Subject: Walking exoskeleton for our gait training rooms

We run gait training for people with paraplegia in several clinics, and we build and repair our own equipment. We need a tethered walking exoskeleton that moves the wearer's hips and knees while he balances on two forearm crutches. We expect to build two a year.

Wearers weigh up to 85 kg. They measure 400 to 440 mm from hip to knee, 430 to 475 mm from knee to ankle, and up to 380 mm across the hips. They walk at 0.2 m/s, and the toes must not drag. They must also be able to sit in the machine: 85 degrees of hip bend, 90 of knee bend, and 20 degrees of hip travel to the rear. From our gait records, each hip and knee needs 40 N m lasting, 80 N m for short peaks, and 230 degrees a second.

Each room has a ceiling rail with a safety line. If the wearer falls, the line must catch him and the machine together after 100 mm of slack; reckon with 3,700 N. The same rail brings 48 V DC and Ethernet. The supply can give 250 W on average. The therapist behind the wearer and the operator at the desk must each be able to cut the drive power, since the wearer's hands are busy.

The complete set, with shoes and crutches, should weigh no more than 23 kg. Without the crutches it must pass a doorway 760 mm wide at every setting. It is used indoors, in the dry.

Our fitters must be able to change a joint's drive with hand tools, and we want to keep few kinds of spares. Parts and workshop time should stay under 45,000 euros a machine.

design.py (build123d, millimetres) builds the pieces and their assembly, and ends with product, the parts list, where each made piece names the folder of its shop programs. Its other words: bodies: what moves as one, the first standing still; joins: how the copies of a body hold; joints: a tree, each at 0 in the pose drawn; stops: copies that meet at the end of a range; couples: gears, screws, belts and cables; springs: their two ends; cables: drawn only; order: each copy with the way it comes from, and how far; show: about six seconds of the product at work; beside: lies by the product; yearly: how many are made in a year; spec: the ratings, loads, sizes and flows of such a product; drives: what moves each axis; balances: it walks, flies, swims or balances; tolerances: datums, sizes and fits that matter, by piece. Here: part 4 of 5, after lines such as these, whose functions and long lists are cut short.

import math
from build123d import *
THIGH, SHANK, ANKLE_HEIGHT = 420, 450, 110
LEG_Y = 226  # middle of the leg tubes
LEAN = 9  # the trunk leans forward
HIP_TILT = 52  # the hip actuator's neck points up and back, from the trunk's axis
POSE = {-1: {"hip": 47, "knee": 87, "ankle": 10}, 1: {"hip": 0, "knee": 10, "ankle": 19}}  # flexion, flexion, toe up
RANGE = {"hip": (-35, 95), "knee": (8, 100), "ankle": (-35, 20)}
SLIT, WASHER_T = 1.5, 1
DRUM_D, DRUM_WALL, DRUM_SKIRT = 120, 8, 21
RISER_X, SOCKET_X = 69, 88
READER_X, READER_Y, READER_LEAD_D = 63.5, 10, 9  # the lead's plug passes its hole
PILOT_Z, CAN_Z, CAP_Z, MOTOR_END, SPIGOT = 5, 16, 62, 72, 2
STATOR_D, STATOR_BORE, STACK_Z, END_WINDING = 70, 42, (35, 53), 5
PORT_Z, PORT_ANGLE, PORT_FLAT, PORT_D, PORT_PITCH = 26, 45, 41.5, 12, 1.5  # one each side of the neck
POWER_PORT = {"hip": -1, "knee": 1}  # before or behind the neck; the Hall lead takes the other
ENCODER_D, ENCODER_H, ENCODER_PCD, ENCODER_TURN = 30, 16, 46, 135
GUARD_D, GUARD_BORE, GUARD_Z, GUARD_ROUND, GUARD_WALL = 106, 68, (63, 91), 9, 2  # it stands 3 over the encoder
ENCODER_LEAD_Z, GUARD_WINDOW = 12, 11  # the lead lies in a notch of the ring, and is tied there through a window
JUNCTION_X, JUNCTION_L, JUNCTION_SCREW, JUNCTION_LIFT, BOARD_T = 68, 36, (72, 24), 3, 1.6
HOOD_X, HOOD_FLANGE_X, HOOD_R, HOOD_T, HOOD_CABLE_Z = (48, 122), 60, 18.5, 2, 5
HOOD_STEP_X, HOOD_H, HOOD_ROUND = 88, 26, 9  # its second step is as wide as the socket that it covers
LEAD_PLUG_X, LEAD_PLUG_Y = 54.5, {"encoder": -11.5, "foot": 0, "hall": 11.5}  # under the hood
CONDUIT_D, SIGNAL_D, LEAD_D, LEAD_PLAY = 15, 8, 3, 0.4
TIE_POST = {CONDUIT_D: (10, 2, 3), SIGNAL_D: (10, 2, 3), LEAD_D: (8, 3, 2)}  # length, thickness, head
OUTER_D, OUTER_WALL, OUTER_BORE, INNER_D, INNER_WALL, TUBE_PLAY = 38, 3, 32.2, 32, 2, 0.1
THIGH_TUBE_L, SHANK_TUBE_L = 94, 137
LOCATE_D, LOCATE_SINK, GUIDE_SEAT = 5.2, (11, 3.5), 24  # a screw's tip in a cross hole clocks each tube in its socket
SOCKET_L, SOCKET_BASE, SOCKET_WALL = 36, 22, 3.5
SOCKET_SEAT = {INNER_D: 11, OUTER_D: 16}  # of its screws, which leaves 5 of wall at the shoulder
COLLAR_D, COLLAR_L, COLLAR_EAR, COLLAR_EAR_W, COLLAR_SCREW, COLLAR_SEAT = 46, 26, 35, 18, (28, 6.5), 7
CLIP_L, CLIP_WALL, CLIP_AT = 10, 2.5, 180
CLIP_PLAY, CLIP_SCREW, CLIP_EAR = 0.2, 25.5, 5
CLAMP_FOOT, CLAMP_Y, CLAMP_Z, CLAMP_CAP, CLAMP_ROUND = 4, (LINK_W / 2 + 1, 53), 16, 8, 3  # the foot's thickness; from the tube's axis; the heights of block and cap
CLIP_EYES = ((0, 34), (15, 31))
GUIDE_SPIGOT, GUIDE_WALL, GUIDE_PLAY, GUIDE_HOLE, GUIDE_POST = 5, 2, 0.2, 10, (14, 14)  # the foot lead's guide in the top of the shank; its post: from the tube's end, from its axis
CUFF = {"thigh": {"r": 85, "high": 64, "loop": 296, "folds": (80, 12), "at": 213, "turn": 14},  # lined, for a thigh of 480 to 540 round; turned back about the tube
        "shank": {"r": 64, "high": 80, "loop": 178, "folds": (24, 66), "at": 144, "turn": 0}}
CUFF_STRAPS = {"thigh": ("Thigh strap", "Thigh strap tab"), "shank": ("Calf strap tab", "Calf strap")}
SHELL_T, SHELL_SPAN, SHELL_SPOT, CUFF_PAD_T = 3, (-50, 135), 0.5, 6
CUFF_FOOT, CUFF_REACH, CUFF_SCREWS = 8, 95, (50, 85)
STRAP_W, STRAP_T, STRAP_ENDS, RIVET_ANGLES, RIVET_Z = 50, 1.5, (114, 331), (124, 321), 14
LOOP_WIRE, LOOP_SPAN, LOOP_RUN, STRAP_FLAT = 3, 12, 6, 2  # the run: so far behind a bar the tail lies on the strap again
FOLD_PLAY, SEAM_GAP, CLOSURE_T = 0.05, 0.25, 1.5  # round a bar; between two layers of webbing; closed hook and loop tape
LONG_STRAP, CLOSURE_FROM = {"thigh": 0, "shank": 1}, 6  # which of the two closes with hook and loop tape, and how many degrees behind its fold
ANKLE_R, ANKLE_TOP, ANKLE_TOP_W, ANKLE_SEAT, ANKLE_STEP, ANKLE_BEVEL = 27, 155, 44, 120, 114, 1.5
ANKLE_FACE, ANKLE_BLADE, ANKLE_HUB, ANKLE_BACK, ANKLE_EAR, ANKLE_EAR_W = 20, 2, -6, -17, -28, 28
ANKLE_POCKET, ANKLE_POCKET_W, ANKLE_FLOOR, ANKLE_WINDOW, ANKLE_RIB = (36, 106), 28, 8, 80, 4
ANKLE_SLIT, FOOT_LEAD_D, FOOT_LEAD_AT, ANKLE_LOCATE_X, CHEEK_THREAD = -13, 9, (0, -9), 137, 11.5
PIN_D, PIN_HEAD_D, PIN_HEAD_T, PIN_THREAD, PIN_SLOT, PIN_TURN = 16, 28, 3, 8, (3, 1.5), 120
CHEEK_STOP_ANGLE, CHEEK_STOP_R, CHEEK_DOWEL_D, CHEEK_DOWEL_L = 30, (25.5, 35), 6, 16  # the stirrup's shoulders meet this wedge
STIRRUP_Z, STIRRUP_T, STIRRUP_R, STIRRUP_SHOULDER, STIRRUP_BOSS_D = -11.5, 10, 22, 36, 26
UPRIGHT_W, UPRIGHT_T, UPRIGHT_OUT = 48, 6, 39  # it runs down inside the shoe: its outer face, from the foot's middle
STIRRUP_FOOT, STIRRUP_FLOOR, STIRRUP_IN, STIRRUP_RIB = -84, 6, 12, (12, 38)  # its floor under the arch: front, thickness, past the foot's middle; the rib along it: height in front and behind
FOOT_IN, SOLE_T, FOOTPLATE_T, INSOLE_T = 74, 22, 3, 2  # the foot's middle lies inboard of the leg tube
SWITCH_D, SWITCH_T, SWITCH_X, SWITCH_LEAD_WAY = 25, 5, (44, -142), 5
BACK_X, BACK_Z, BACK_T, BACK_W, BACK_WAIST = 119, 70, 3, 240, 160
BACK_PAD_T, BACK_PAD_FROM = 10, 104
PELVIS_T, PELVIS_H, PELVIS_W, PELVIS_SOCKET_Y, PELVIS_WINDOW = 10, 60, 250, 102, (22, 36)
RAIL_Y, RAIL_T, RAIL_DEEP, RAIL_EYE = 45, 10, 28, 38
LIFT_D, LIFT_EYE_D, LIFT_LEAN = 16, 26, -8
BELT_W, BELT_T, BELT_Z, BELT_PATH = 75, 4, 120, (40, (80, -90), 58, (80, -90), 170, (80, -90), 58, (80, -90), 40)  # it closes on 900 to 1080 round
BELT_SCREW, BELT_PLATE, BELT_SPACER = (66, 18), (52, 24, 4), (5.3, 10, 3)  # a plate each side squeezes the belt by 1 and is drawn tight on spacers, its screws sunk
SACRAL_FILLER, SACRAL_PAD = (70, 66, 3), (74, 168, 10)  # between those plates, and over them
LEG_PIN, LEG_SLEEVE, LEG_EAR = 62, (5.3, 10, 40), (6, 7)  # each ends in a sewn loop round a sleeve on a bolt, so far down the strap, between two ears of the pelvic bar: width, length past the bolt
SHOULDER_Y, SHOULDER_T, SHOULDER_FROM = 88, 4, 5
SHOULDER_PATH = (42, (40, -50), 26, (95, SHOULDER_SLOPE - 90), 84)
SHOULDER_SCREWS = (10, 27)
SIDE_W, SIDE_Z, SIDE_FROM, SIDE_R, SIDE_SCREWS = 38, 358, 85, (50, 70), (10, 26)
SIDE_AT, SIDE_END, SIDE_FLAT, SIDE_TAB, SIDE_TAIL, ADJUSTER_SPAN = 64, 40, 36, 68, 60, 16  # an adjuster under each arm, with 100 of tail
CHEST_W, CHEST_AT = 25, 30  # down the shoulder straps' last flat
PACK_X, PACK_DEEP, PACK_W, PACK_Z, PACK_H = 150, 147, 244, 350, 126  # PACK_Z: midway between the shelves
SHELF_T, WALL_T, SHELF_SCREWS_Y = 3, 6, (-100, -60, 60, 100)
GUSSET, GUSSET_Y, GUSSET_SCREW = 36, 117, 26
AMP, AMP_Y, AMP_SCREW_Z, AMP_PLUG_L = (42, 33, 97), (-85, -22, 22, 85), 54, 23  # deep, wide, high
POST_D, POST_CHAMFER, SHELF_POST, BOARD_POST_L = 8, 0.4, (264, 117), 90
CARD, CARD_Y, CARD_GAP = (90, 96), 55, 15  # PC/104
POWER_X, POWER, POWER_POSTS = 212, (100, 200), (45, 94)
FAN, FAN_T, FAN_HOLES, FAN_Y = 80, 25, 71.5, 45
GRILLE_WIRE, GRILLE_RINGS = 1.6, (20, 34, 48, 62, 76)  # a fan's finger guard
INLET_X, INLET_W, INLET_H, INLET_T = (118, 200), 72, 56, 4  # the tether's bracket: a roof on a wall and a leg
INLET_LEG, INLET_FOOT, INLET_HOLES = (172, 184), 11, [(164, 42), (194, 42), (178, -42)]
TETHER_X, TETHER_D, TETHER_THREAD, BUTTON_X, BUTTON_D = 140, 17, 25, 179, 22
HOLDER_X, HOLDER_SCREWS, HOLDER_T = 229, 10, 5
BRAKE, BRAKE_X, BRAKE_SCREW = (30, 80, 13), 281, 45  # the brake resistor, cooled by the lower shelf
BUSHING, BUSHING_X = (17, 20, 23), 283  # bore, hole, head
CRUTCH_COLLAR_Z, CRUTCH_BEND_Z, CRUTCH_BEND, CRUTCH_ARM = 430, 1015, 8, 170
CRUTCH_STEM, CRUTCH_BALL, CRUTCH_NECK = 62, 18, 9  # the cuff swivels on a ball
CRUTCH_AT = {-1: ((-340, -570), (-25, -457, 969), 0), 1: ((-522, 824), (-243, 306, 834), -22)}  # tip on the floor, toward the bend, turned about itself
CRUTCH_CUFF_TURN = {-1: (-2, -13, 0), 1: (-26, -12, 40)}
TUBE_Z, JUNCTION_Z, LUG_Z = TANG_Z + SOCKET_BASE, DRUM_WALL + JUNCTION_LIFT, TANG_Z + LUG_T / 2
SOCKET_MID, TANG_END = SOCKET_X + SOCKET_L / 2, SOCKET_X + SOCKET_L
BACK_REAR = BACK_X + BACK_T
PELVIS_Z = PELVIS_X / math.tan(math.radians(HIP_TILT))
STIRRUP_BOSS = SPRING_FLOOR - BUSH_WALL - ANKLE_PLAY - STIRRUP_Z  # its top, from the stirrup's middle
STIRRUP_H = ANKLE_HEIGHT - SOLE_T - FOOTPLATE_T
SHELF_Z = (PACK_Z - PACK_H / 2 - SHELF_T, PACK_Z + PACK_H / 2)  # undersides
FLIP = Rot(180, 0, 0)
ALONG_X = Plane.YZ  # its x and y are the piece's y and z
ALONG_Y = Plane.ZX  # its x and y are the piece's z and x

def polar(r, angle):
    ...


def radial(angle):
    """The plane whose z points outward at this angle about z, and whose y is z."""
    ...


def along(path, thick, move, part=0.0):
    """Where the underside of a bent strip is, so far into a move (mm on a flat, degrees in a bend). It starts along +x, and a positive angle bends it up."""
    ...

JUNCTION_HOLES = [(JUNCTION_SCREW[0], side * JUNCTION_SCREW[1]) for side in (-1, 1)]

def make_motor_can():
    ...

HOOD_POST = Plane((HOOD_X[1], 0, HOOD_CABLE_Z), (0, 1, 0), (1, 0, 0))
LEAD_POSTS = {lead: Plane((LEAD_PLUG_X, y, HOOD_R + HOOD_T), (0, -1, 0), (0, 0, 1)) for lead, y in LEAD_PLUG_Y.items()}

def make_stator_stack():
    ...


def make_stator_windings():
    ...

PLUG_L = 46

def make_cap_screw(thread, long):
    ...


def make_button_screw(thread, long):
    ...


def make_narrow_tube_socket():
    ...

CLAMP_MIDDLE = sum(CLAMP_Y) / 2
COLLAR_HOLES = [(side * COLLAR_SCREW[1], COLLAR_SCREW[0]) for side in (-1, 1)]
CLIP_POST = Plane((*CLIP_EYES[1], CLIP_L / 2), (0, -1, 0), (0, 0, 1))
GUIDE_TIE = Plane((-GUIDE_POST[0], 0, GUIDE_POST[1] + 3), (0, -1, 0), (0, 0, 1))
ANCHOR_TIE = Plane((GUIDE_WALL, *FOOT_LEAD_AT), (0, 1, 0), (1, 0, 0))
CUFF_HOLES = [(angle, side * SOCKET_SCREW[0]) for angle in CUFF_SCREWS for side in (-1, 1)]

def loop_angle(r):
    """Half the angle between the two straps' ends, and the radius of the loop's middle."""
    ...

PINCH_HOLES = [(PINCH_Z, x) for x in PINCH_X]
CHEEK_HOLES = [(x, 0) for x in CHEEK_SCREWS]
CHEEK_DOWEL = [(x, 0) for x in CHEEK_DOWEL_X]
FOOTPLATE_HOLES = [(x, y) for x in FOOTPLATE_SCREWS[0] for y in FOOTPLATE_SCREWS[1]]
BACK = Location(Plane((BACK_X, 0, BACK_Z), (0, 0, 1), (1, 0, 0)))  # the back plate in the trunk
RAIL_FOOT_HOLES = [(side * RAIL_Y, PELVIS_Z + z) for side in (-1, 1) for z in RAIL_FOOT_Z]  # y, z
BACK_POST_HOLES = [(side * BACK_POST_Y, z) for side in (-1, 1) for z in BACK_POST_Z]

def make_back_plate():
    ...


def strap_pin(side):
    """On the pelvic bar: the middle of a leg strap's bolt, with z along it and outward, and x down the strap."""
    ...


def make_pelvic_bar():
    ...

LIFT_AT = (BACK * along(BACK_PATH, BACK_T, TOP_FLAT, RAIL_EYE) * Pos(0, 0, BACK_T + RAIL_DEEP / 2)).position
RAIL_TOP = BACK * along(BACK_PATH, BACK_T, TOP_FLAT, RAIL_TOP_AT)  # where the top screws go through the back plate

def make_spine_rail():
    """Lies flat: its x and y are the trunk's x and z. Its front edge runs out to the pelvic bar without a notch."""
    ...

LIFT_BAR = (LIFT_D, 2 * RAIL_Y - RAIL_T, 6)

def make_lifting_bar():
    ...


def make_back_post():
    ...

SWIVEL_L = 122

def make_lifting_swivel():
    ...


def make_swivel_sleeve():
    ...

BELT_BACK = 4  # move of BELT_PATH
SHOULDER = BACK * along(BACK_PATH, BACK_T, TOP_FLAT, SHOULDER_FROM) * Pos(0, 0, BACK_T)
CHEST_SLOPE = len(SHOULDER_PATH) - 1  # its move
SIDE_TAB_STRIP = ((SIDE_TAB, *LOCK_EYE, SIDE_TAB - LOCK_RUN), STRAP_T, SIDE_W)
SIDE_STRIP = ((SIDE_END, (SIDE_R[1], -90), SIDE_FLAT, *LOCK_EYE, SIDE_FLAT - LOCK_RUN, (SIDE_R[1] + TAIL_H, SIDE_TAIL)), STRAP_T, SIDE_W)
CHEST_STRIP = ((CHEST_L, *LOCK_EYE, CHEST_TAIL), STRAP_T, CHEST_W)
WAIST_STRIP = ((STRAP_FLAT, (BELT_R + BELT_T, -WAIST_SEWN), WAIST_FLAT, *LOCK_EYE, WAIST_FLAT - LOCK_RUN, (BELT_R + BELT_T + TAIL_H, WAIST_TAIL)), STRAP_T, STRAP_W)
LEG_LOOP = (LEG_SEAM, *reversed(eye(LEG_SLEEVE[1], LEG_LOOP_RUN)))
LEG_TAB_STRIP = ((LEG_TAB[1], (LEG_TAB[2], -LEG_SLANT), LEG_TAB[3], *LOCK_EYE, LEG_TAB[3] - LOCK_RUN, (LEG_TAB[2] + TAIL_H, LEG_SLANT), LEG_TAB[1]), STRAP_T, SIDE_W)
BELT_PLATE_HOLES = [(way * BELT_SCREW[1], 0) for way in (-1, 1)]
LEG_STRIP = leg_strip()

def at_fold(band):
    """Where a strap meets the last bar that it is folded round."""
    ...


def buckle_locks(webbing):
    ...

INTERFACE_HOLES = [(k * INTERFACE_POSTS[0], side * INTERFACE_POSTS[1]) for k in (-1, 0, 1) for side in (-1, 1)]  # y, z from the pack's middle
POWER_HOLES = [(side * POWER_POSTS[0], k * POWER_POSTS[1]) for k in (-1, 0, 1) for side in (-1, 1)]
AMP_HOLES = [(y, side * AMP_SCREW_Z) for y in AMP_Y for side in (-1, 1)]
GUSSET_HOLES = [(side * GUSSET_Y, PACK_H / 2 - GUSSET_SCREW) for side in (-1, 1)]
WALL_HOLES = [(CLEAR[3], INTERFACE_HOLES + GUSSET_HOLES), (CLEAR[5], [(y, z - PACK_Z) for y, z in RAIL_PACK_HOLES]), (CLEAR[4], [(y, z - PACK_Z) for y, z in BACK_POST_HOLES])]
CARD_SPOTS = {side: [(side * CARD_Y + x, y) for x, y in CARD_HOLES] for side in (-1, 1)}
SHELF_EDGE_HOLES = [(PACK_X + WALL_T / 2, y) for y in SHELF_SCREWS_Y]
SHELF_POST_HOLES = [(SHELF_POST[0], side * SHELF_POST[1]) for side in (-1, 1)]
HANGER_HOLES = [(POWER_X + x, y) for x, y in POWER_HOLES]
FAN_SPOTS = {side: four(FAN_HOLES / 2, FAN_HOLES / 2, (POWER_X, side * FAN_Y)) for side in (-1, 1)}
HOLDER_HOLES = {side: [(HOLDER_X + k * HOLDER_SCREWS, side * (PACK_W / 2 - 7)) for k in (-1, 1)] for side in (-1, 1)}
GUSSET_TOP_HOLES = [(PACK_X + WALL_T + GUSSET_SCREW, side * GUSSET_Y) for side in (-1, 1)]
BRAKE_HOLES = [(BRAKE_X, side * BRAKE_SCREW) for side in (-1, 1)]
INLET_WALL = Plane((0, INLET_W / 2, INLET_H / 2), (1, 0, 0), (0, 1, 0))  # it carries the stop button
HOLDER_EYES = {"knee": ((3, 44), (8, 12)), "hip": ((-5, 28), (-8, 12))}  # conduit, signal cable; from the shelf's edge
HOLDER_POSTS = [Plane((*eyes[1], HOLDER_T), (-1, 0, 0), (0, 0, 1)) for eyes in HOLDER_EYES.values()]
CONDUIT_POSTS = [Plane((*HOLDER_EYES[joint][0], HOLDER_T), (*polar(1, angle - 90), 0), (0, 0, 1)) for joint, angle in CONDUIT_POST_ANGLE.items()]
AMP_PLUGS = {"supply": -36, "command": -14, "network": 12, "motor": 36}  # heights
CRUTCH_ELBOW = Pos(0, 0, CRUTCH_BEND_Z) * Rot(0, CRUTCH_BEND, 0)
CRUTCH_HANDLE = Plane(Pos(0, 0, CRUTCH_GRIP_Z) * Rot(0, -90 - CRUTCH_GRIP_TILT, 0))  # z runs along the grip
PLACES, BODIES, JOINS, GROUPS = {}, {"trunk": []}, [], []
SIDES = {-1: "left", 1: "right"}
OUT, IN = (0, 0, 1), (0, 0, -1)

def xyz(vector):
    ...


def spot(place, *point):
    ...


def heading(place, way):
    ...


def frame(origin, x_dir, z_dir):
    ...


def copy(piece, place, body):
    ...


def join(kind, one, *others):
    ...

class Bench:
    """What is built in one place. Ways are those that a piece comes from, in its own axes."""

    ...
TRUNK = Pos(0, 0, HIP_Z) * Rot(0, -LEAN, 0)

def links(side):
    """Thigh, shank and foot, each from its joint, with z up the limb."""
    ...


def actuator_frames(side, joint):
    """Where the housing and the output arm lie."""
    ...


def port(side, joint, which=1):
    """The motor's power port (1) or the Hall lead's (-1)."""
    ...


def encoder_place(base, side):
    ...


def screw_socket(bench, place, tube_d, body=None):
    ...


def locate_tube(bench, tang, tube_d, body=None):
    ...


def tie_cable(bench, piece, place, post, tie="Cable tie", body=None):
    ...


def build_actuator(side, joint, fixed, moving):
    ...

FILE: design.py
def fit_hood(bench, base, joint):
    """Goes on once the socket under it is drawn tight on its tube."""
    cover = base * Pos(0, 0, JUNCTION_Z + BOARD_T)
    hood = copy("Junction hood", cover, bench.body)
    bench.step_along([hood], cover, (0, 0, HOOD_H), (SOCKET_L, 0, 0), (0, 0, 60))  # under the guard ring's rim
    bench.put_each("Cap screw M3x12", cover, JUNCTION_HOLES, HOOD_T)
    tie_cable(bench, hood, cover, HOOD_POST)
    for lead, post in LEAD_POSTS.items():
        if joint == "knee" or lead != "foot":
            tie_cable(bench, hood, cover, post, "Lead tie")


def on_circle(r, angle, way, flat):
    """A strip that wraps this circle from that angle on, after a short flat."""
    return frame((*polar(r, angle), 0), (*polar(way, angle + 90), 0), (*polar(1, angle), 0)) * Pos(-flat, 0, 0)


def build_cuff(leg, tube, link, side, limb, body):
    """The cuff and the socket that clamps it to the tube; link lies on the tube's axis."""
    r, title = CUFF[limb]["r"], limb.capitalize()
    reach = r + CUFF_FOOT + SOCKET_BASE
    cuff = link * Rot(0, 0, side * CUFF[limb]["turn"]) * frame((0, -side * reach, 0), (0, side, 0), (0, 0, -side if limb == "thigh" else side))
    bench = Bench(f"{SIDES[side]} {limb} cuff", body)
    bench.put(title + " cuff arm", cuff)
    shell = bench.put(title + " cuff shell", cuff, (*polar(-1, sum(SHELL_SPAN) / 2), 0))
    for angle in CUFF_SCREWS:
        bench.put_each("Button screw M4x8", cuff * Location(radial(angle)), [(0, z) for a, z in CUFF_HOLES if a == angle], r - SHELL_T + SHELL_SPOT, -1, 20)
    straps = []
    for piece, end, way, rivets in zip(CUFF_STRAPS[limb], STRAP_ENDS, (1, -1), RIVET_ANGLES):
        straps.append(bench.put_soft(piece, cuff * on_circle(r, end, way, STRAP_FLAT)))
        bench.put_each("Strap rivet", cuff * Location(radial(rivets)), [(0, z) for z in (-RIVET_Z, RIVET_Z)], r + STRAP_T, travel=20)
    loop = bench.put_soft("Strap loop", cuff * Location(radial(CUFF[limb]["loop"])) * Pos(0, 0, loop_angle(r)[1]))
    join("linked", loop, *straps)  # the tab's fold is sewn shut
    join("sew", straps[LONG_STRAP[limb]], bench.put_soft(title + " strap closure", cuff))
    join("glue", shell, bench.put(title + " cuff pad", cuff * on_circle(r - SHELL_T - CUFF_PAD_T, SHELL_SPAN[0] + 9, 1, CUFF_PAD_T), (0, 1, 0), 100))
    place = cuff * frame((reach, 0, 0), (0, 0, 1), (1, 0, 0))
    socket = copy("Narrow tube socket" if limb == "thigh" else "Wide tube socket", place, body)
    leg.step([socket], link, OUT if limb == "thigh" else IN, 140)
    leg.put_group(bench, place, IN)
    screw_socket(leg, place, INNER_D if limb == "thigh" else OUTER_D, body)
    join("clamp", socket, tube)


def build_outer_tube(bench, piece, link, socket, body):
    """The wide tube hangs down from a joint's output arm, its slot behind."""
    tube = bench.put(piece, link * Pos(0, 0, -SOCKET_X) * FLIP, body=body)
    join("clamp", socket, tube)
    return tube


def collar_place(link, long, side):
    """Its screws' heads look outward."""
    return link * frame((0, 0, COLLAR_L / 2 - SOCKET_X - long), (1, 0, 0), (0, 0, side))


def build_collar(bench, place, side, body):
    collar = bench.put("Tube collar", place, (0, 0, -side), body=body)
    bench.put_each("Cap screw M5x16", place * Location(ALONG_Y), COLLAR_HOLES, COLLAR_SEAT, body=body)
    return collar


def ankle_frame(side):
    return links(side)[1] * frame((0, 0, -SHANK), (0, 0, 1), (0, side, 0))


def build_ankle(side, shank_body, foot_body):
    name, ankle, foot = SIDES[side], ankle_frame(side), links(side)[2]
    title, hub = name.capitalize(), foot * frame((0, side * STIRRUP_Z, 0), (1, 0, 0), (0, -1, 0))
    upright = Bench(name + " stirrup", foot_body)
    stirrup = upright.put(title + " stirrup", hub)
    for z, way in ((STIRRUP_BOSS, 1), (-STIRRUP_T / 2, -1)):
        join("press", stirrup, *upright.put_each("Ankle bush", hub, [(0, 0)], -side * z, -side * way, 20))
    inner = Bench(name + " ankle cheek", shank_body)
    cheek = inner.put("Ankle cheek", ankle)
    join("press", cheek, *inner.put_each("Cheek dowel", ankle, CHEEK_DOWEL, ANKLE_FLOOR - CHEEK_DOWEL_L, travel=20))
    bench = Bench(name + " ankle", shank_body)
    bracket = bench.put("Ankle bracket", ankle)
    spring = bench.put(title + " toe lift spring", ankle, IN)
    bench.put_group(upright, ankle, IN)
    bench.put_group(inner, ankle, IN)
    bench.put("Ankle pin", ankle * Rot(0, 0, PIN_TURN), travel=60)  # its shoulder is drawn tight on the cheek, with thread lock
    bench.put_each("Cheek screw M5x16, thread lock", ankle, CHEEK_HOLES, ANKLE_FLOOR)
    under = foot * Pos(0, -side * FOOT_IN, -STIRRUP_H - FOOTPLATE_T)
    plate, bed = bench.put(title + " footplate", under, IN, body=foot_body), under * Pos(0, 0, FOOTPLATE_T)
    bench.put_each("Countersunk screw M4x8, thread lock", under, [(x, -side * y) for x, y in FOOTPLATE_HOLES], 0, -1, body=foot_body)
    join("glue", plate, *[bench.put("Foot switch", bed * Pos(x, 0, 0), travel=20, body=foot_body) for x in SWITCH_X])
    layers = []
    for piece, z, thick in (("Insole filler", 0, STIRRUP_FLOOR), ("Insole", STIRRUP_FLOOR, INSOLE_T)):  # each is turned over for the right foot
        layers.append(bench.put(piece, bed * Pos(0, 0, z) * (Location() if side < 0 else Pos(0, 0, thick) * FLIP), (0, 0, -side), 20, foot_body))
    join("glue", layers[0], plate, layers[1])
    join("glue", plate, bench.put(title + " shoe sole", under, IN, body=foot_body))
    bench.put_soft(title + " shoe upper", under, "opened", foot_body)
    ANKLES[side] = {"stop": [cheek, stirrup], "spring": spring}
    return bench, bracket


def build_leg(side):
    thigh_body, shank_body, foot_body = (f"{SIDES[side]} {link}" for link in ("thigh", "shank", "foot"))
    thigh, shank, _ = links(side)
    knee, collars = thigh * Pos(0, 0, -THIGH), (collar_place(thigh, THIGH_TUBE_L, side), collar_place(shank, SHANK_TUBE_L, side))
    (hip_base, hip_output), (knee_base, knee_output) = actuator_frames(side, "hip"), actuator_frames(side, "knee")
    upper, (hip_socket, thigh_socket) = build_actuator(side, "hip", "trunk", thigh_body)
    hip_tube = upper.put(SIDES[side].capitalize() + " hip tube", hip_base * Pos(SOCKET_X, 0, TUBE_Z) * Rot(-90, 0, 0), (1, 0, 0))
    locate_tube(upper, hip_base, INNER_D)
    join("clamp", hip_socket, hip_tube)
    fit_hood(upper, hip_base, "hip")
    thigh_tube = build_outer_tube(upper, "Thigh outer tube", thigh, thigh_socket, thigh_body)
    locate_tube(upper, hip_output, OUTER_D, thigh_body)
    thigh_collar = build_collar(upper, collars[0], side, thigh_body)

    lower, (knee_socket, shank_socket) = build_actuator(side, "knee", thigh_body, shank_body)
    slot_outward = Rot(0, 0, 90 - 90 * side)
    inner = lower.put("Thigh inner tube", knee * Pos(0, 0, SOCKET_X) * slot_outward)
    locate_tube(lower, knee_base, INNER_D)
    fit_hood(lower, knee_base, "knee")
    join("clamp", inner, knee_socket, thigh_tube)
    join("clamp", thigh_collar, thigh_tube)  # the collar closes the slotted end on the inner tube
    clip = lower.put("Cable clip", clip_place(side), (0, 0, side), 160)
    join("clamp", inner, clip)
    for piece, way in (("Cap screw M3x16", 1), ("Lock nut M3", -1)):
        lower.put_each(piece, clip_place(side) * Location(ALONG_Y), [(0, CLIP_SCREW)], way * CLIP_EAR, way, 20)
    tie_cable(lower, clip, clip_place(side), CLIP_POST)
    build_cuff(lower, inner, knee * Pos(0, 0, CUFF["thigh"]["at"]), side, "thigh", thigh_body)
    shank_tube = build_outer_tube(lower, "Shank outer tube", shank, shank_socket, shank_body)
    locate_tube(lower, knee_output, OUTER_D, shank_body)
    mouth = knee_output * Pos(SOCKET_X, 0, TUBE_Z)
    lead_guide = copy("Lead guide", mouth, shank_body)
    lower.step_along([lead_guide], mouth, (-GUIDE_SPIGOT - 1, 0, 0), (0, 0, 110))
    join("glue", shank_tube, lead_guide)
    tie_cable(lower, lead_guide, mouth, GUIDE_TIE, "Lead tie", shank_body)
    build_cuff(lower, shank_tube, shank * Pos(0, 0, -CUFF["shank"]["at"]), side, "shank", shank_body)
    join("clamp", shank_tube, build_collar(lower, collars[1], side, shank_body))

    ankle, bracket = build_ankle(side, shank_body, foot_body)
    tied, floor = Bench(f"{SIDES[side]} lead anchor", shank_body), ankle_frame(side) * Pos(ANKLE_SEAT, 0, 0)
    anchor = tied.put("Lead anchor", floor)
    tie_cable(tied, anchor, floor, ANCHOR_TIE, "Lead tie")
    ankle.put_group(tied, floor, (1, 0, 0), 40)
    join("glue", bracket, anchor)
    inner, across = ankle.put("Shank inner tube", shank * Pos(0, 0, ANKLE_SEAT - SHANK) * slot_outward), ankle_frame(side) * Location(ALONG_Y)
    ankle.put_each("Locating screw M5x8, thread lock", across, [(0, ANKLE_LOCATE_X)], ANKLE_TOP_W / 2, travel=20)
    ankle.put_each("Cap screw M5x25", across, PINCH_HOLES, ANKLE_EAR_W / 2)
    join("clamp", inner, bracket, shank_tube)
    for bench, part, link, travel, collar, body in ((lower, ankle, shank, 140, collars[1], shank_body), (upper, lower, thigh, 100, collars[0], thigh_body)):
        bench.put_group(part, link, IN, travel)
        bench.put_each("Locating screw M5x10, thread lock", collar * Location(ALONG_Y), [(0, 0)], GUIDE_SEAT, 1, 20, body)
    return upper, hip_tube


def clip_place(side):
    return links(side)[0] * frame((0, 0, CLIP_AT - THIGH), (1, 0, 0), (0, 0, side))


PELVIS = TRUNK * Pos(BACK_REAR, 0, PELVIS_Z) * Location(ALONG_X)


def build_back(bench):
    back, bar = TRUNK * BACK, PELVIS
    plate = bench.put("Back plate", back)
    bench.put("Pelvic bar", bar)
    rails = Bench("spine", "trunk")
    side_view = TRUNK * Location(Plane.XZ)
    lift = rails.put("Lifting bar", side_view * Pos(LIFT_AT.X, LIFT_AT.Z, -LIFT_BAR[1] / 2))
    join("linked", lift, rails.put_unit([("Lifting swivel", None), ("Swivel sleeve", None)], SWIVEL, (0, 1, 0), 60)[0])
    for way in (-1, 1):
        rails.put("Spine rail", side_view * Pos(0, 0, way * RAIL_Y - RAIL_T / 2), (0, 0, way))
        rails.put_each("Bar screw M6x25, thread lock", side_view, [(LIFT_AT.X, LIFT_AT.Z)], way * (RAIL_Y + RAIL_T / 2), way)
    bench.put_group(rails, bar)
    front = TRUNK * Location(ALONG_X)
    bench.put_each("Button screw M5x25, thread lock", front, RAIL_FOOT_HOLES, BACK_X, -1)
    bench.put_each("Back post", front, BACK_POST_HOLES, BACK_REAR)
    bench.put_each("Button screw M4x12, thread lock", front, BACK_POST_HOLES, BACK_X, -1)
    bench.put_each("Button screw M5x16, thread lock", TRUNK * RAIL_TOP, [(0, side * RAIL_Y) for side in SIDES], 0, -1)
    for side in SIDES:
        place = bar * Pos(side * PELVIS_SOCKET_Y, 0, PELVIS_T + SOCKET_BASE)
        socket = bench.put("Narrow tube socket", place)
        screw_socket(bench, place, INNER_D)
        leg, hip_tube = build_leg(side)
        bench.put_group(leg, TRUNK, (0, side, 0), 80)
        bench.put_each("Cap screw M5x50", place, [(0, 0)], INNER_D / 2 + SOCKET_WALL)
        join("clamp", socket, hip_tube)
    return plate


def screw_strap(bench, screw, place, spots, thick):
    """Bolted through, with the round heads toward the wearer."""
    bench.put_each(screw, place, spots, -BACK_T, -1, 20)
    bench.put_each("Large washer M4", place, spots, thick, travel=15)
    bench.put_each("Lock nut M4", place, spots, thick + WASHER_T, travel=15)


def buckle_up(bench, front, ends, name, band):
    """A buckle, and the two lengths of webbing that are sewn to the straps' ends and drawn tight through its locks."""
    locks = [front * lock for lock in buckle_locks(band[2])]
    buckle = [copy(name + " buckle", front, "trunk"), *[copy(name + " buckle lock bar", lock, "trunk") for lock in locks]]
    bench.step(buckle, front, OUT, 40)
    for lock, end in zip(locks, ends):
        tail = bench.put_soft(name + " strap", lock * at_fold(band).inverse())
        join("sew", tail, end)
        join("clamp", buckle[0], tail)


OTHER_BAR = Pos(ADJUSTER_SPAN, 0, 0) * Rot(0, 0, 180)


def build_adjuster(bench, bar, name, band, tab_band):
    """An adjuster, sewn into its tab, and the strap that it locks."""
    adjuster, lock = bench.put_unit([("Strap adjuster", None), ("Adjuster lock bar", None)], bar)
    tab, strap = bench.put_soft(name + " tab", bar * OTHER_BAR * at_fold(tab_band).inverse()), bench.put_soft(name, bar * at_fold(band).inverse())
    join("linked", adjuster, tab)  # the tab is doubled round the fixed bar, and both its legs are sewn down together
    join("clamp", lock, strap)  # the sliding bar pinches it against the lip
    return tab, strap


def on_chest(down):
    """Midway between the shoulder straps, on their outer face."""
    return TRUNK * SHOULDER * along(SHOULDER_PATH, SHOULDER_T, CHEST_SLOPE, down) * Pos(0, 0, SHOULDER_T)


def build_harness(bench, plate):
    join("glue", plate, bench.put("Back pad", TRUNK * BACK * Pos(BACK_PAD_FROM, 0, -BACK_PAD_T), IN))
    inside = TRUNK * frame((BACK_X - BELT_T, 0, BELT_Z), (0, 1, 0), (1, 0, 0))
    place = inside * along(BELT_PATH, BELT_T, BELT_BACK, BELT_PATH[BELT_BACK] / 2).inverse()
    belt = bench.put_soft("Pelvic belt", place)
    for side in SIDES:
        pin, reach = PELVIS * Location(strap_pin(side)), LEG_SLEEVE[2] / 2 + LEG_EAR[0]
        bench.put("Strap sleeve", pin * Pos(0, 0, -LEG_SLEEVE[2] / 2), (1, 0, 0), 20)  # the strap's loop is sewn shut round it
        bench.put_each("Cap screw M5x60", pin, [(0, 0)], reach, travel=65)
        bench.put_each("Lock nut M5", pin, [(0, 0)], -reach, -1, 10)
        loop = pin * Rot(side * 90, 0, 0) * Pos(0, 0, -LEG_SLEEVE[1] / 2 - FOLD_PLAY - STRAP_T) * along(LEG_STRIP[0], STRAP_T, len(LEG_LOOP)).inverse()
        tab, _ = build_adjuster(bench, loop * at_fold(LEG_STRIP), "Leg strap", LEG_STRIP, LEG_TAB_STRIP)
        join("sew", belt, tab)
        middle = TRUNK * frame((BACK_X - BELT_SPACER[2], side * BELT_SCREW[0], PELVIS_Z), (0, 0, 1), (-1, 0, 0))
        bench.put_each("Belt spacer", middle, BELT_PLATE_HOLES, -BELT_SPACER[2], travel=20)
        bench.put("Belt clamp plate", middle, travel=20)
        bench.put_each("Countersunk screw M5x20, thread lock", middle, BELT_PLATE_HOLES, BELT_PLATE[2], travel=30)
    seat = inside * Rot(0, 0, 90) * FLIP
    join("glue", bench.put("Sacral filler", seat, travel=20), belt, bench.put("Sacral pad", seat * Pos(0, 0, SACRAL_FILLER[2]), travel=20))
    buckle_up(bench, place * Pos(BELT_PATH[0] - BELT_PATH[BELT_BACK] / 2, 0, BELT_T), [belt, belt], "Waist", WAIST_STRIP)
    shoulders = []
    for side in SIDES:
        place = TRUNK * SHOULDER * Pos(0, -side * SHOULDER_Y, 0)
        shoulders.append(bench.put_soft("Shoulder strap", place))
        screw_strap(bench, "Button screw M4x14", place, [(x, 0) for x in SHOULDER_SCREWS], SHOULDER_T)
        place = TRUNK * frame((BACK_REAR, side * SIDE_FROM, SIDE_Z), (0, side, 0), (1, 0, 0))
        wing = bench.put_soft("Side wing", place)
        screw_strap(bench, "Button screw M4x12", place, [(x, 0) for x in SIDE_SCREWS], STRAP_T)
        start = on_chest(SIDE_AT) * Rot(0, 0, -side * 90) * Pos(SIDE_FROM + SIDE_R[0] + STRAP_T - SIDE_R[1], 0, 0)
        tab, strap = build_adjuster(bench, start * at_fold(SIDE_STRIP), "Side strap", SIDE_STRIP, SIDE_TAB_STRIP)
        join("sew", wing, tab)
        join("sew", shoulders[-1], strap)
    buckle_up(bench, on_chest(CHEST_AT) * Rot(0, 0, -90), shoulders, "Chest", CHEST_STRIP)


SWIVEL = TRUNK * Pos(LIFT_AT.X, 0, LIFT_AT.Z) * Rot(0, LEAN + LIFT_LEAN, 0)
WALL = TRUNK * Pos(PACK_X, 0, PACK_Z) * Location(ALONG_X)
INTERFACE_Z = WALL_T + BOARD_POST_L + BOARD_T  # the board's bare side, from the wall
INTERFACE_PLACE = WALL * Pos(0, 0, INTERFACE_Z) * Rot(0, 180, 0)
POWER_PLACE = TRUNK * Pos(POWER_X, 0, SHELF_Z[0] - BOARD_POST_L - BOARD_T)
LID = TRUNK * Pos(0, 0, SHELF_Z[1] + SHELF_T)
CARDS = {-1: (("Input and output card", "Input and output plugs"), ("Control computer", "Computer plugs")), 1: (("Logic converter card",),)}


def holder_place(side):
    return TRUNK * Pos(HOLDER_X, side * PACK_W / 2, SHELF_Z[0] + SHELF_T + HOLDER_T * (side < 0)) * (Location() if side > 0 else FLIP)


def line_way(bench, piece, under, side):
    bench.put(piece, TRUNK * Pos(0, 0, under + SHELF_T * (side < 0)) * (Location() if side > 0 else FLIP), (0, 0, side), 10)

def build_pack(bench):
    wall = Bench("amplifier wall", "trunk")
    wall.put("Amplifier plate", WALL)
    for y in AMP_Y:
        wall.put_unit([("Servo amplifier", None), ("Amplifier plugs", None)], WALL * Pos(y, 0, WALL_T))
    wall.put_each("Cap screw M3x8", WALL, AMP_HOLES, WALL_T + 3)
    wall.put_each("Board post", WALL, INTERFACE_HOLES, WALL_T)
    for side in SIDES:
        wall.put("Shelf gusset", TRUNK * Pos(PACK_X + WALL_T, side * GUSSET_Y + WALL_T / 2, SHELF_Z[1]) * Location(Plane.XZ), (1, 0, 0))
    wall.put_each("Cap screw M3x12", WALL, INTERFACE_HOLES + GUSSET_HOLES, 0, -1)
    bench.put_group(wall, WALL)
    bench.put_each("Cap screw M5x16", WALL, WALL_HOLES[1][1], WALL_T)
    bench.put_each("Button screw M4x14", WALL, WALL_HOLES[2][1], WALL_T)

    lower, under, over = Bench("lower shelf", "trunk"), SHELF_Z[0], SHELF_Z[0] + SHELF_T
    lower.put("Lower shelf", TRUNK * Pos(0, 0, under))
    for side in SIDES:
        line_way(lower, "Lower shelf grommet", under, side)
        lower.put_unit([("Cooling fan", None), ("Fan impeller", None)], TRUNK * Pos(POWER_X, side * FAN_Y, under), IN)
        lower.put("Fan guard", TRUNK * Pos(POWER_X, side * FAN_Y, under - FAN_T), IN)
        lower.put_each("Cap screw M4x35", TRUNK, FAN_SPOTS[side], under - FAN_T - GRILLE_WIRE, -1)
        lower.put_each("Lock nut M4", TRUNK, FAN_SPOTS[side], over, travel=15)
        holder = lower.put("Conduit holder", holder_place(side), (0, 0, side))
        lower.put_each("Cap screw M3x8", TRUNK, HOLDER_HOLES[side], over + HOLDER_T)
        for post in HOLDER_POSTS:
            tie_cable(lower, holder, holder_place(side), post)
        for post in CONDUIT_POSTS:
            tie_cable(lower, holder, holder_place(side), post, "Conduit tie")
    lower.put("Brake resistor", TRUNK * Pos(BRAKE_X, 0, under), IN)
    lower.put_each("Cap screw M3x6", TRUNK, BRAKE_HOLES, under - 2, -1)
    lower.put_each("Board post", TRUNK, HANGER_HOLES, under, -1)
    lower.put_each("Cap screw M3x10", TRUNK, HANGER_HOLES, over)
    lower.put_each("Shelf post", TRUNK, SHELF_POST_HOLES, over)
    lower.put_each("Cap screw M3x10", TRUNK, SHELF_POST_HOLES, under, -1)
    lower.put("Power board", POWER_PLACE, IN)
    lower.put_each("Cap screw M3x8", POWER_PLACE, POWER_HOLES, 0, -1)
    bench.put_group(lower, TRUNK, (1, 0, 0), 160)
    for side in SIDES:
        screws = [copy("Cap screw M3x10", TRUNK * Pos(x, y, under) * FLIP, "trunk") for x, y in SHELF_EDGE_HOLES if side * y > 0]
        bench.step_along(screws, TRUNK, (0, 0, -20), (0, side * PACK_W / 2, 0))

    shelf = bench.put("Top shelf", TRUNK * Pos(0, 0, SHELF_Z[1]), (1, 0, 0), 60)
    bench.put_each("Cap screw M3x10", LID, SHELF_EDGE_HOLES + SHELF_POST_HOLES + GUSSET_TOP_HOLES, 0, travel=20)
    join("snap", shelf, bench.put("Cable bushing", TRUNK * Pos(BUSHING_X, 0, SHELF_Z[1]), travel=15))
    for side in SIDES:
        line_way(bench, "Top shelf grommet", SHELF_Z[1], side)
    bracket = Bench("tether bracket", "trunk")
    bracket.put("Tether bracket", LID)
    inlet = LID * Pos(TETHER_X, 0, INLET_H) * Rot(0, 0, 30)
    bracket.put("Tether gland", inlet)
    bracket.put_each("Tether gland nut", inlet, [(0, 0)], -INLET_T, -1)
    bench.put_group(bracket, LID, (1, 0, 1), 40)
    bench.put_each("Cap screw M3x8", LID, INLET_HOLES, INLET_T)
    button = LID * Location(INLET_WALL) * Pos(BUTTON_X, 0, 0)
    bench.put_unit([("Emergency stop button", None), ("Emergency stop head", None)], button)
    bench.step_along([copy("Stop button nut", button * Pos(0, 0, -INLET_T) * FLIP, "trunk")], button, (0, 0, -34), (60, 0, 0))

    # All the amplifiers' leads are plugged through the open back. The stack slides in last, and takes its leads at its side edges.
    stack = Bench("computer stack", "trunk")
    stack.put("Interface board", INTERFACE_PLACE)
    for side, cards in CARDS.items():
        for level, card in enumerate(cards):
            z = INTERFACE_Z + level * (CARD_GAP + BOARD_T)
            stack.put_each("Card standoff", WALL, CARD_SPOTS[side], z)
            stack.put_unit([(part, None) for part in card], WALL * Pos(side * CARD_Y, 0, z + CARD_GAP))
        stack.put_each("Cap screw M3x6", WALL, CARD_SPOTS[side], z + CARD_GAP + BOARD_T)
        stack.put_each("Lock nut M3", WALL, CARD_SPOTS[side], INTERFACE_Z - BOARD_T, -1)
    bench.put_group(stack, WALL, travel=70)
    bench.put_each("Cap screw M3x8", WALL, INTERFACE_HOLES, INTERFACE_Z)


def crutch_place(side):
    (x, y), toward, turned = CRUTCH_AT[side]
    up = (Vector(toward) - Vector(x, y, 0)).normalized()
    return frame((x, y, 20 * math.sqrt(1 - up.Z ** 2) - 3 * (1 - up.Z)), Vector(1, 0, 0) - up * up.X, up) * Rot(0, 0, turned)


def build_crutch(bench, side):
    place = crutch_place(side)
    top = place * CRUTCH_ELBOW * Pos(0, 0, CRUTCH_ARM)
    names = [copy("Crutch " + piece, at, "trunk") for piece, at in (("tube", place), ("leg", place), ("tip", place), ("sleeve", place), ("grip", place * CRUTCH_HANDLE.location),
                                                                    ("stem", top), ("cuff", top * Pos(0, 0, CRUTCH_STEM) * Rot(*CRUTCH_CUFF_TURN[side])))]
    bench.step(names, TRUNK, (0, side, 0), 100)
    return names


ACTUATORS, ANKLES, ROBOT = {}, {}, Bench("robot", "trunk")
build_harness(ROBOT, build_back(ROBOT))
build_pack(ROBOT)
CRUTCHES = [name for side in SIDES for name in build_crutch(ROBOT, side)]

# ================================================================ cables
# Plugs, in each board's own x and y.
JUNCTION_PLUGS = {**{lead: (LEAD_PLUG_X - JUNCTION_X, y) for lead, y in LEAD_PLUG_Y.items()}, "signal": (8, 0), "reader": (READER_X - JUNCTION_X, 0)}  # the last hangs under the board
EDGE_PLUG_X, SIGNAL_PLUG_Y, COMMAND_PLUG_Y = 92, {"hip": 4, "knee": 27}, {"hip": -14, "knee": -31}  # on the interface board; their mouths look sideways
INTERFACE_PLUGS = {"card": (54.4, 44), "logic": (-50, -44), "interlock": (50, -44)}
POWER_PLUGS = {"inlet": (-36, -72), "logic": (42, 72), "stop": (-38, 72), "interlock": (42, -72), "brake": (27, 52), "thermal": (42, 55)}
FEED_PLUG_X, FEED_PLUG_Y, FAN_PLUG = {"hip": -12, "knee": 14}, 90, (42, 40)  # on the power board, each side
PLUG_H, SIDE_PLUG_L, GLAND_L, TETHER_GLAND_L = 9, 9, 22, 30
CONDUIT_TOP, OVERHEAD, JACKET_END = 342, 1720, INLET_H - 8  # the tether's leads part at its gland's inner end
KNEE_LOOP = ((14, 46, -276), (66, 66, -325), (120, 80, -303), (123, 80, -255), (90, 63, -230), (62, 46, -244), (56, 34, -279), (72, 32, -329))  # slack for a longer thigh
SIGNAL_LOOP = ((30, 40, -280), (72, 53, -306), (116, 63, -294), (140, 62, -250), (108, 44, -218), (66, 26, -238), (32, 21, -255), (8, 23, -268))  # the same
ENCODER_LOOP = {"hip": ((-41, -52, 74), (-14, -56, 60), (24, -48, 57), (45, -31, 59)), "knee": ((-42, -62, 78), (-4, -82, 66), (38, -61, 62), (52, -33, 63))}  # between its two ties
# The knee's signal cable is 380 long from the hip's clamp to the thigh's clip, on both legs, and bows out behind the hip as the leg goes back.
HIP_BELLY = ((80, 0, 0.15, 26), (65, 1.3, 0.45, 38), (75, 1.35, 0.7, 42))  # from the hip's axis with the leg fully raised, more for each degree back, part of the way round, z
HIP_BOW = (66, 0.34)  # slack of the knee's conduit: it passes so far in front of the hip's axis with the leg straight, and so much further for each degree forward
LOOM_COLOURS = ("#6b4226", "#c8642a", "#d8d0c4")  # the three wires of each amplifier's set-up line
FOOT_COIL_R, FOOT_COIL_Z, FOOT_COIL_FREE = 40, (40, 47), 45  # the foot lead winds one and a half times round the waist of the knee's motor
SHANK_COIL_R, SHANK_COIL_TURNS, SHANK_COIL_ENDS = 9.5, 4, 22  # in the shank it is a retractile cord, with 110 to spare for a setting of 40
DOWN, BACKWARD, FORWARD = (0, 0, -1), (1, 0, 0), (-1, 0, 0)


def cable(d, finish, *points):
    """Points are (body, place, position) and, where it is fixed, the way the cable runs there in that place's axes."""
    spots = [Vector(spot(place, *position)) for _, place, position, *_ in points]
    through = []
    for k, (body, place, _, *way) in enumerate(points):
        before, after = (spots[k] - spots[max(k - 1, 0)]), (spots[min(k + 1, len(spots) - 1)] - spots[k])
        smooth = sum((v.normalized() for v in (before, after) if v.length), Vector()).normalized()
        through.append([body, xyz(spots[k]), heading(place, way[0]) if way else xyz(smooth)])
    return {"d": d, "finish": finish, "through": through}


def on(body, place, side=1):
    """Gives points on this body; y and the y of a way are mirrored for the left side."""
    return lambda x, y, z, *way: (body, place, (x, side * y, z), *[(u, side * v, w) for u, v, w in way])


def into_hood(body, base, lead):
    """Down past its tie to its plug."""
    at, top = on(body, base * Pos(LEAD_PLUG_X, LEAD_PLUG_Y[lead], JUNCTION_Z + BOARD_T)), HOOD_R + HOOD_T + TIE_POST[LEAD_D][0]
    return [at(0, 0, top, IN), at(0, 0, PLUG_H, IN)]


def actuator_leads(side, joint, body):
    base = actuator_frames(side, joint)[0]
    at, board = on(body, base, side), on(body, base * Pos(JUNCTION_X, 0, JUNCTION_Z))
    over = lambda lead, z: on(body, base)(LEAD_PLUG_X + 2, LEAD_PLUG_Y[lead] - 7 * side * (1 if lead == "encoder" else POWER_PORT[joint]), z)
    socket, gland, encoder = on(body, port(side, joint)), on(body, port(side, joint, -1)), on(body, encoder_place(base, side))
    turn_to = lambda more: POWER_PORT[joint] * (PORT_ANGLE + more)
    return [
        cable(LEAD_D, "grey rubber", *[encoder(r, 0, ENCODER_LEAD_Z, (1, 0, 0)) for r in (ENCODER_D, GUARD_D / 2)], *[at(*p) for p in ENCODER_LOOP[joint]],
              over("encoder", 60), *into_hood(body, base, "encoder")),
        cable(LEAD_D, "grey rubber", gland(0, 0, -12, OUT), gland(0, 0, GLAND_L, OUT), at(57, -51 * POWER_PORT[joint], 36), at(62, -36 * POWER_PORT[joint], 49),
              over("hall", 51), *into_hood(body, base, "hall")),
        cable(3, "black rubber", at(READER_X + 1, -1, -DRUM_SKIRT, OUT), at(69, -1, -4), at(73, 8.5, 5.5), at(71, 18, -4), at(65, 9, -13), at(READER_X, 0, -4, OUT), board(*JUNCTION_PLUGS["reader"], -PLUG_H, OUT)),
        *[cable(1.6, colour + " plastic", socket(-side * POWER_PORT[joint] * x, -1, -6, IN), at(*polar(22 + 2 * k, turn_to(20)), CAN_Z + 5), at(*polar(27 + 2 * k, turn_to(45 + 10 * k)), CAN_Z + 5),
                at(*polar(STATOR_D / 2 - 3, turn_to(62 + 10 * k)), STACK_Z[0] - END_WINDING, OUT)) for k, (x, colour) in enumerate(((3, "red"), (0, "black"), (-3, "white")))]]


def foot_coil(side, count=13):
    """The lead is nearly tight on the motor with the knee fully bent, and opens by 8, still under the guard ring, as the knee straightens."""
    (low, high), (wrap, most) = FOOT_COIL_Z, (540 + bend - 2 * FOOT_COIL_FREE for bend in (POSE[side]["knee"], RANGE["knee"][1]))
    angles = [(-FOOT_COIL_FREE - wrap * (1 - k / count), low + (high - low) * k / count) for k in range(count + 1)]
    return [(*polar(FOOT_COIL_R * most / wrap, angle), z, (*polar(1, angle + 90), 0)) for angle, z in angles]


def shank_coil():
    """From the ankle up, in the ankle's axes."""
    low, high, count = ANKLE_SEAT + SHANK_COIL_ENDS + 10, SHANK - SOCKET_X - SHANK_COIL_ENDS, 4 * SHANK_COIL_TURNS
    rise = (high - low) / (2 * math.pi * SHANK_COIL_TURNS)
    return [(low + (high - low) * k / count, *polar(SHANK_COIL_R, 90 * k - 90), (rise, *polar(SHANK_COIL_R, 90 * k))) for k in range(count + 1)]


def set_up_wire(side, n):
    """The nth of six from the tether's end, over the top shelf and down behind the amplifiers. They fan out on the open side, and pass over the stop button on the other."""
    at, lid, (x, y) = on("trunk", TRUNK, side), SHELF_Z[1] + SHELF_T, polar(6, 15 + 30 * n)
    out, high = (23, 44 - 6.5 * n) if side < 0 else (3 + 3.5 * n, 46)
    down_y = (34, 37.5, 41, 79, 83, 87)[n]
    return [at(TETHER_X + x, y, lid + JACKET_END, DOWN), at(TETHER_X + 16, 0.7 * out + 2, lid + min(high + 1, 37)), at(INLET_LEG[1], out, lid + high, BACKWARD),
            at(212, (out + down_y) / 2, lid + 0.8 * high + 3), at(232, down_y, lid, DOWN), at(234, (down_y + AMP_Y[2 + n // 3]) / 2, PACK_Z + AMP_PLUGS["network"] + 13)]


def leg_cables(side):
    thigh_body, shank_body, foot_body = (f"{SIDES[side]} {link}" for link in ("thigh", "shank", "foot"))
    (hip_base, _), (knee_base, knee_output) = actuator_frames(side, "hip"), actuator_frames(side, "knee")
    trunk, thigh, power = on("trunk", TRUNK, side), on(thigh_body, links(side)[0], side), on("trunk", POWER_PLACE, side)
    hip, knee, shank = on("trunk", hip_base, side), on(thigh_body, knee_base, side), on(shank_body, knee_output, -side)
    ankle, foot = on(shank_body, ankle_frame(side), side), on(foot_body, links(side)[2], side)
    shelf, clip_z, plate, behind = SHELF_Z[0] + SHELF_T, CLIP_AT - THIGH, LEAD_D / 2 - STIRRUP_H, UPRIGHT_W / 2 + LEAD_D
    way_y, upright_y = -FOOT_IN - STIRRUP_IN - SWITCH_LEAD_WAY / 2, UPRIGHT_OUT - UPRIGHT_T / 2 - FOOT_IN
    board_x, amp_x, outward = PACK_X + INTERFACE_Z - BOARD_T, PACK_X + WALL_T + AMP[0] + AMP_PLUG_L - 3, (0, 1, 0)
    beside, cable_z = on("trunk", TRUNK * Pos(0, side * LEG_Y, 0), side), JUNCTION_Z + BOARD_T + HOOD_CABLE_Z
    free = 180 - HIP_TILT + POSE[side]["hip"]  # from the hip's neck round its back to the thigh
    belly = [(*polar(r + more * (RANGE["hip"][1] - POSE[side]["hip"]), 44 + (free - 64) * part), z) for r, more, part, z in HIP_BELLY]
    bow = HIP_BOW[0] + HIP_BOW[1] * POSE[side]["hip"]
    clamp = lambda x: hip(SOCKET_MID + x, CLAMP_MIDDLE, TUBE_Z + SOCKET_SEAT[INNER_D] + CLAMP_Z, FORWARD)
    eye = lambda joint, k, z: trunk(HOLDER_X + HOLDER_EYES[joint][k][0], PACK_W / 2 + HOLDER_EYES[joint][k][1], z, DOWN)
    signal_start = lambda joint: trunk(board_x - 5, EDGE_PLUG_X + SIDE_PLUG_L, PACK_Z + SIGNAL_PLUG_Y[joint], outward)
    signal_end = lambda at: [at(x, 0, cable_z, FORWARD) for x in (HOOD_X[1] + TIE_POST[SIGNAL_D][0], JUNCTION_X + JUNCTION_PLUGS["signal"][0] + SIDE_PLUG_L)]
    cables = [
        cable(CONDUIT_D, "#1c62d6 plastic", eye("hip", 0, CONDUIT_TOP), eye("hip", 0, shelf - 6), trunk(192, 158, 215), beside(130, -7, 190), beside(55, 30, 178),
              on("trunk", port(side, "hip"))(0, 0, PLUG_L, IN)),
        cable(CONDUIT_D, "#2450c8 plastic", eye("knee", 0, CONDUIT_TOP), eye("knee", 0, shelf - 6), trunk(208, 174, 205), trunk(186, 172, 118), beside(164, -14, 52), beside(136, 46, 48), beside(84, 66, 78),
              beside(20, 62, bow + 14), beside(-0.7 * bow, 56, 0.65 * bow), thigh(-0.8 * bow, 54, -0.6 * bow), thigh(-14, 40, -150), thigh(*CLIP_EYES[0], clip_z, DOWN), *[thigh(*p) for p in KNEE_LOOP],
              on(thigh_body, port(side, "knee"))(0, 0, PLUG_L, IN)),
        cable(SIGNAL_D, "#5a4028 rubber", signal_start("hip"), eye("hip", 1, shelf + 28), eye("hip", 1, shelf - 12), trunk(228, 150, 205), beside(204, -20, 156), hip(180, 0, 18), *signal_end(hip)),
        cable(SIGNAL_D, "black rubber", signal_start("knee"), eye("knee", 1, shelf + 45), eye("knee", 1, shelf - 12), trunk(240, 138, 226), trunk(244, 162, 186), trunk(211, 216, 149), beside(158, 26, 100),
              clamp(SOCKET_L / 2), clamp(-SOCKET_L / 2), hip(*belly[0]), *[on(thigh_body, hip_base, side)(*p) for p in belly[1:]],
              thigh(32, 42, -178), thigh(*CLIP_EYES[1], clip_z + 15, DOWN), thigh(*CLIP_EYES[1], clip_z - 15, DOWN), *[thigh(*p) for p in SIGNAL_LOOP], *signal_end(knee)),
        cable(LEAD_D, "black rubber", *[foot(x, y, plate, BACKWARD) for x, y in ((SWITCH_X[1] + 12, -FOOT_IN), (STIRRUP_FOOT - 22, -FOOT_IN), (STIRRUP_FOOT + 2, way_y), (UPRIGHT_W / 2, way_y))],
              foot(SWITCH_X[0] - 9, -FOOT_IN - 8, plate)),
        cable(LEAD_D, "black rubber", foot(SWITCH_X[0] - 9, 9 - FOOT_IN, plate), foot(behind + 3, upright_y - 15, plate, outward), foot(behind, upright_y, plate + 14, OUT), foot(behind, upright_y, -40, OUT), foot(behind + 2, -34, -16),
              ankle(16, 28, -25), ankle(50, 22, -22), ankle(82, 11, -14), ankle(100, 2, -9), *[ankle(x, *FOOT_LEAD_AT, (1, 0, 0)) for x in (ANKLE_STEP, ANKLE_SEAT + 12)], *[ankle(*p) for p in shank_coil()],
              shank(SOCKET_X, 0, TUBE_Z, (-1, 0, 0)), *[shank(SOCKET_X - GUIDE_POST[0], 0, TUBE_Z + GUIDE_POST[1] + z, OUT) for z in (0, 12)],
              shank(64, -13, 35), *[knee(*p) for p in foot_coil(side)], knee(48, -11, 51), *into_hood(thigh_body, knee_base, "foot")),
        *[cable(1.6, colour + " plastic", trunk(POWER_X + FAN / 2, FAN_Y + y, SHELF_Z[0] - 6, BACKWARD), trunk(POWER_X + FAN / 2 + 10, FAN_Y + y, SHELF_Z[0] - 30),
                power(FAN_PLUG[0], FAN_PLUG[1] + y, BOARD_T + PLUG_H, DOWN)) for y, colour in ((-1.25, "red"), (1.25, "black"))]]
    for k, (joint, y) in enumerate((("hip", AMP_Y[2]), ("knee", AMP_Y[3]))):
        height = lambda name: PACK_Z + AMP_PLUGS[name]
        feed, lid = POWER_X + FEED_PLUG_X[joint], SHELF_Z[1] + SHELF_T
        motor_way = [trunk(228, 60, height("motor") - 2), trunk(234, 112, height("motor") - 2)] if joint == "hip" else [trunk(218, 122, height("motor") - 4)]
        supply_way = [trunk(214, 90, shelf + 6), trunk(224, 60, shelf + 5), trunk(amp_x + 3, y + 9, height("supply") - 4)] if joint == "hip" else [trunk(amp_x, y, height("supply") - 8, OUT)]
        command_way = ([trunk(226, 62, PACK_Z - 4), trunk(227, 101, PACK_Z + 5, outward), trunk(235, 114, PACK_Z - 4.5)] if joint == "hip"
                       else [trunk(amp_x, 101, height("command"), outward), trunk(230, 116, PACK_Z - 23.5)])
        cables += [
            cable(6, "#d2502a rubber", trunk(amp_x, y + 6, height("motor"), outward), *motor_way, eye(joint, 0, CONDUIT_TOP)),
            cable(4, "red rubber", power(FEED_PLUG_X[joint], FEED_PLUG_Y, BOARD_T + PLUG_H, OUT), trunk(feed, 98, shelf - 14, OUT), *supply_way),
            cable(4, "white rubber", trunk(amp_x, y + 6, height("command"), outward), *command_way,
                  trunk(board_x - 3, EDGE_PLUG_X + SIDE_PLUG_L, PACK_Z + COMMAND_PLUG_Y[joint], (0, -1, 0))),
            *[cable(3, colour + " rubber", *set_up_wire(side, 3 * k + j), trunk(amp_x + 3, y + 3 * j - 3, height("network"), FORWARD)) for j, colour in enumerate(LOOM_COLOURS)]]
    return cables + actuator_leads(side, "hip", "trunk") + actuator_leads(side, "knee", thigh_body)


def pack_cables():
    trunk, world, swivel, power, interface = (on("trunk", place) for place in (TRUNK, Location(), SWIVEL, POWER_PLACE, INTERFACE_PLACE))
    lid, shelf, top, (x, _, z) = SHELF_Z[1] + SHELF_T, SHELF_Z[0] + SHELF_T, BOARD_T + PLUG_H, spot(LID, TETHER_X, 0, INLET_H)
    card_x = PACK_X + INTERFACE_Z + CARD_GAP + BOARD_T  # the parts' side of the first cards

    def loom(side, start, y, high, plug):
        """From the tether bracket over the top shelf, down between two amplifiers and on to the power board."""
        at = on("trunk", TRUNK, side)
        return [*start, at(INLET_X[1] + 4, y, lid + high, BACKWARD), at(229, y + 24, lid + high - 10), at(230, y + 36, lid, DOWN), at(208, y + 34, PACK_Z), at(198, y + 40, shelf + 17),
                at(197, 92, shelf + 4), at(190, 103, shelf - 11), power(*POWER_PLUGS[plug], top, DOWN)]

    return [
        cable(TETHER_D, "#1c62d6 plastic", trunk(TETHER_X, 0, lid + JACKET_END, OUT), trunk(TETHER_X, 0, lid + INLET_H + TETHER_GLAND_L, OUT), world(x - 4, 0, z + 115), world(x - 16, 0, OVERHEAD, OUT)),
        cable(12, "#8a8580 plastic", swivel(0, 0, SWIVEL_L, OUT), world(spot(SWIVEL, 0, 0, SWIVEL_L)[0] + 5, 0, OVERHEAD, OUT)),
        *[cable(5, finish, *loom(-1, [trunk(TETHER_X + x, -3, lid + JACKET_END, DOWN), trunk(TETHER_X + 15 + x, x - 6, lid + 28)], y, high, "inlet"))
          for finish, x, y, high in (("red rubber", 3, 12, 30), ("black rubber", -3, 18, 24))],
        cable(4, "#c8642a rubber", *loom(1, [trunk(BUTTON_X - 5, INLET_W / 2 - 34, lid + INLET_H / 2, (0, -1, 0)), trunk(BUTTON_X - 4, -9, lid + 36), trunk(BUTTON_X + 4, -5, lid + 47)], 16, 34, "stop")),
        cable(6, "#d8c0a0 rubber", trunk(TETHER_X, 3, lid + JACKET_END, DOWN), trunk(162, -3, lid + 30), trunk(INLET_X[1] + 4, -14, lid + 41, BACKWARD), trunk(258, -10, lid + 32), trunk(BUSHING_X, 0, lid, DOWN),
              trunk(288, 6, PACK_Z + 34), trunk(288, -11, PACK_Z + 12, (0, -1, 0))),
        cable(5, "#5a3028 rubber", power(*POWER_PLUGS["logic"], top, OUT), trunk(238, 94, shelf - 56), trunk(208, 103, shelf - 30), trunk(220, 103, shelf - 2), trunk(248, 103, shelf + 4.5, BACKWARD),
              trunk(290, 100, shelf + 34), trunk(card_x + 10, CARD_Y + 39, PACK_Z - 8, FORWARD)),
        cable(3, "red rubber", trunk(card_x + 10, CARD_Y + 39, PACK_Z + 10, BACKWARD), trunk(290, 70, PACK_Z - 10), trunk(284, 52, shelf + 6), trunk(256, 50, shelf + 3),
              trunk(231, 50, shelf + 6), interface(*INTERFACE_PLUGS["logic"], top, IN)),
        cable(3, "red rubber", trunk(card_x + 10, CARD_Y + 39, PACK_Z + 16, BACKWARD), trunk(292, 50, PACK_Z - 5), trunk(290, -23, PACK_Z - 41, (0, -1, 0))),
        cable(3, "yellow rubber", interface(*INTERFACE_PLUGS["interlock"], top, OUT), trunk(221, -72, shelf + 12), trunk(230, -98, shelf - 7), power(*POWER_PLUGS["interlock"], top, DOWN)),
        cable(3, "yellow rubber", trunk(TETHER_X, -4, lid + JACKET_END, DOWN), trunk(TETHER_X + 8, -10, lid + 24), trunk(BUTTON_X - 6, -12, lid + 22), trunk(BUTTON_X, INLET_W / 2 - 34, lid + 22, (0, 1, 0))),
        *[cable(d, finish, trunk(BRAKE_X + x, BRAKE[1] / 2, SHELF_Z[0] - 8, (0, 1, 0)), trunk(BRAKE_X + x - 6, 60, SHELF_Z[0] - 26), power(*POWER_PLUGS[plug], top, DOWN))
          for d, finish, x, plug in ((4, "white rubber", -8, "brake"), (2, "grey rubber", 8, "thermal"))],
        cable(1.2, "grey plastic", interface(*INTERFACE_PLUGS["card"], top, (0, 1, 0)), trunk(250, -CARD_Y, SHELF_Z[1] - 3, BACKWARD), trunk(card_x + 9, -CARD_Y, PACK_Z + 45, DOWN))]


def copies(piece, shape):
    return [place * shape for place in PLACES[piece]]


if __name__ == "__main__":
    assembly = Compound(children=[
        *copies("Back plate", make_back_plate()),  # Back plate
        *copies("Pelvic bar", make_pelvic_bar()),  # Pelvic bar
        *copies("Lifting bar", make_lifting_bar()),  # Lifting bar
        *copies("Lifting swivel", make_lifting_swivel()),  # Lifting swivel
        *copies("Swivel sleeve", make_swivel_sleeve()),  # Swivel sleeve
        *copies("Spine rail", make_spine_rail()),  # Spine rail
        *copies("Back post", make_back_post()),  # Back post
        *copies("Bar screw M6x25, thread lock", make_cap_screw(6, 25)),  # Bar screw M6x25, thread lock
        *copies("Button screw M5x25, thread lock", make_button_screw(5, 25)),  # Button screw M5x25, thread lock
        *copies("Button screw M5x16, thread lock", make_button_screw(5, 16)),  # Button screw M5x16, thread lock
        *copies("Narrow tube socket", make_narrow_tube_socket()),  # Narrow tube socket
        *copies("Cap screw M5x40", make_cap_screw(5, 40)),  # Cap screw M5x40
        *copies("Motor can", make_motor_can()),  # Motor can
        *copies("Motor stator", make_stator_stack()),  # Motor stator
        *copies("Stator windings", make_stator_windings()),  # Stator windings
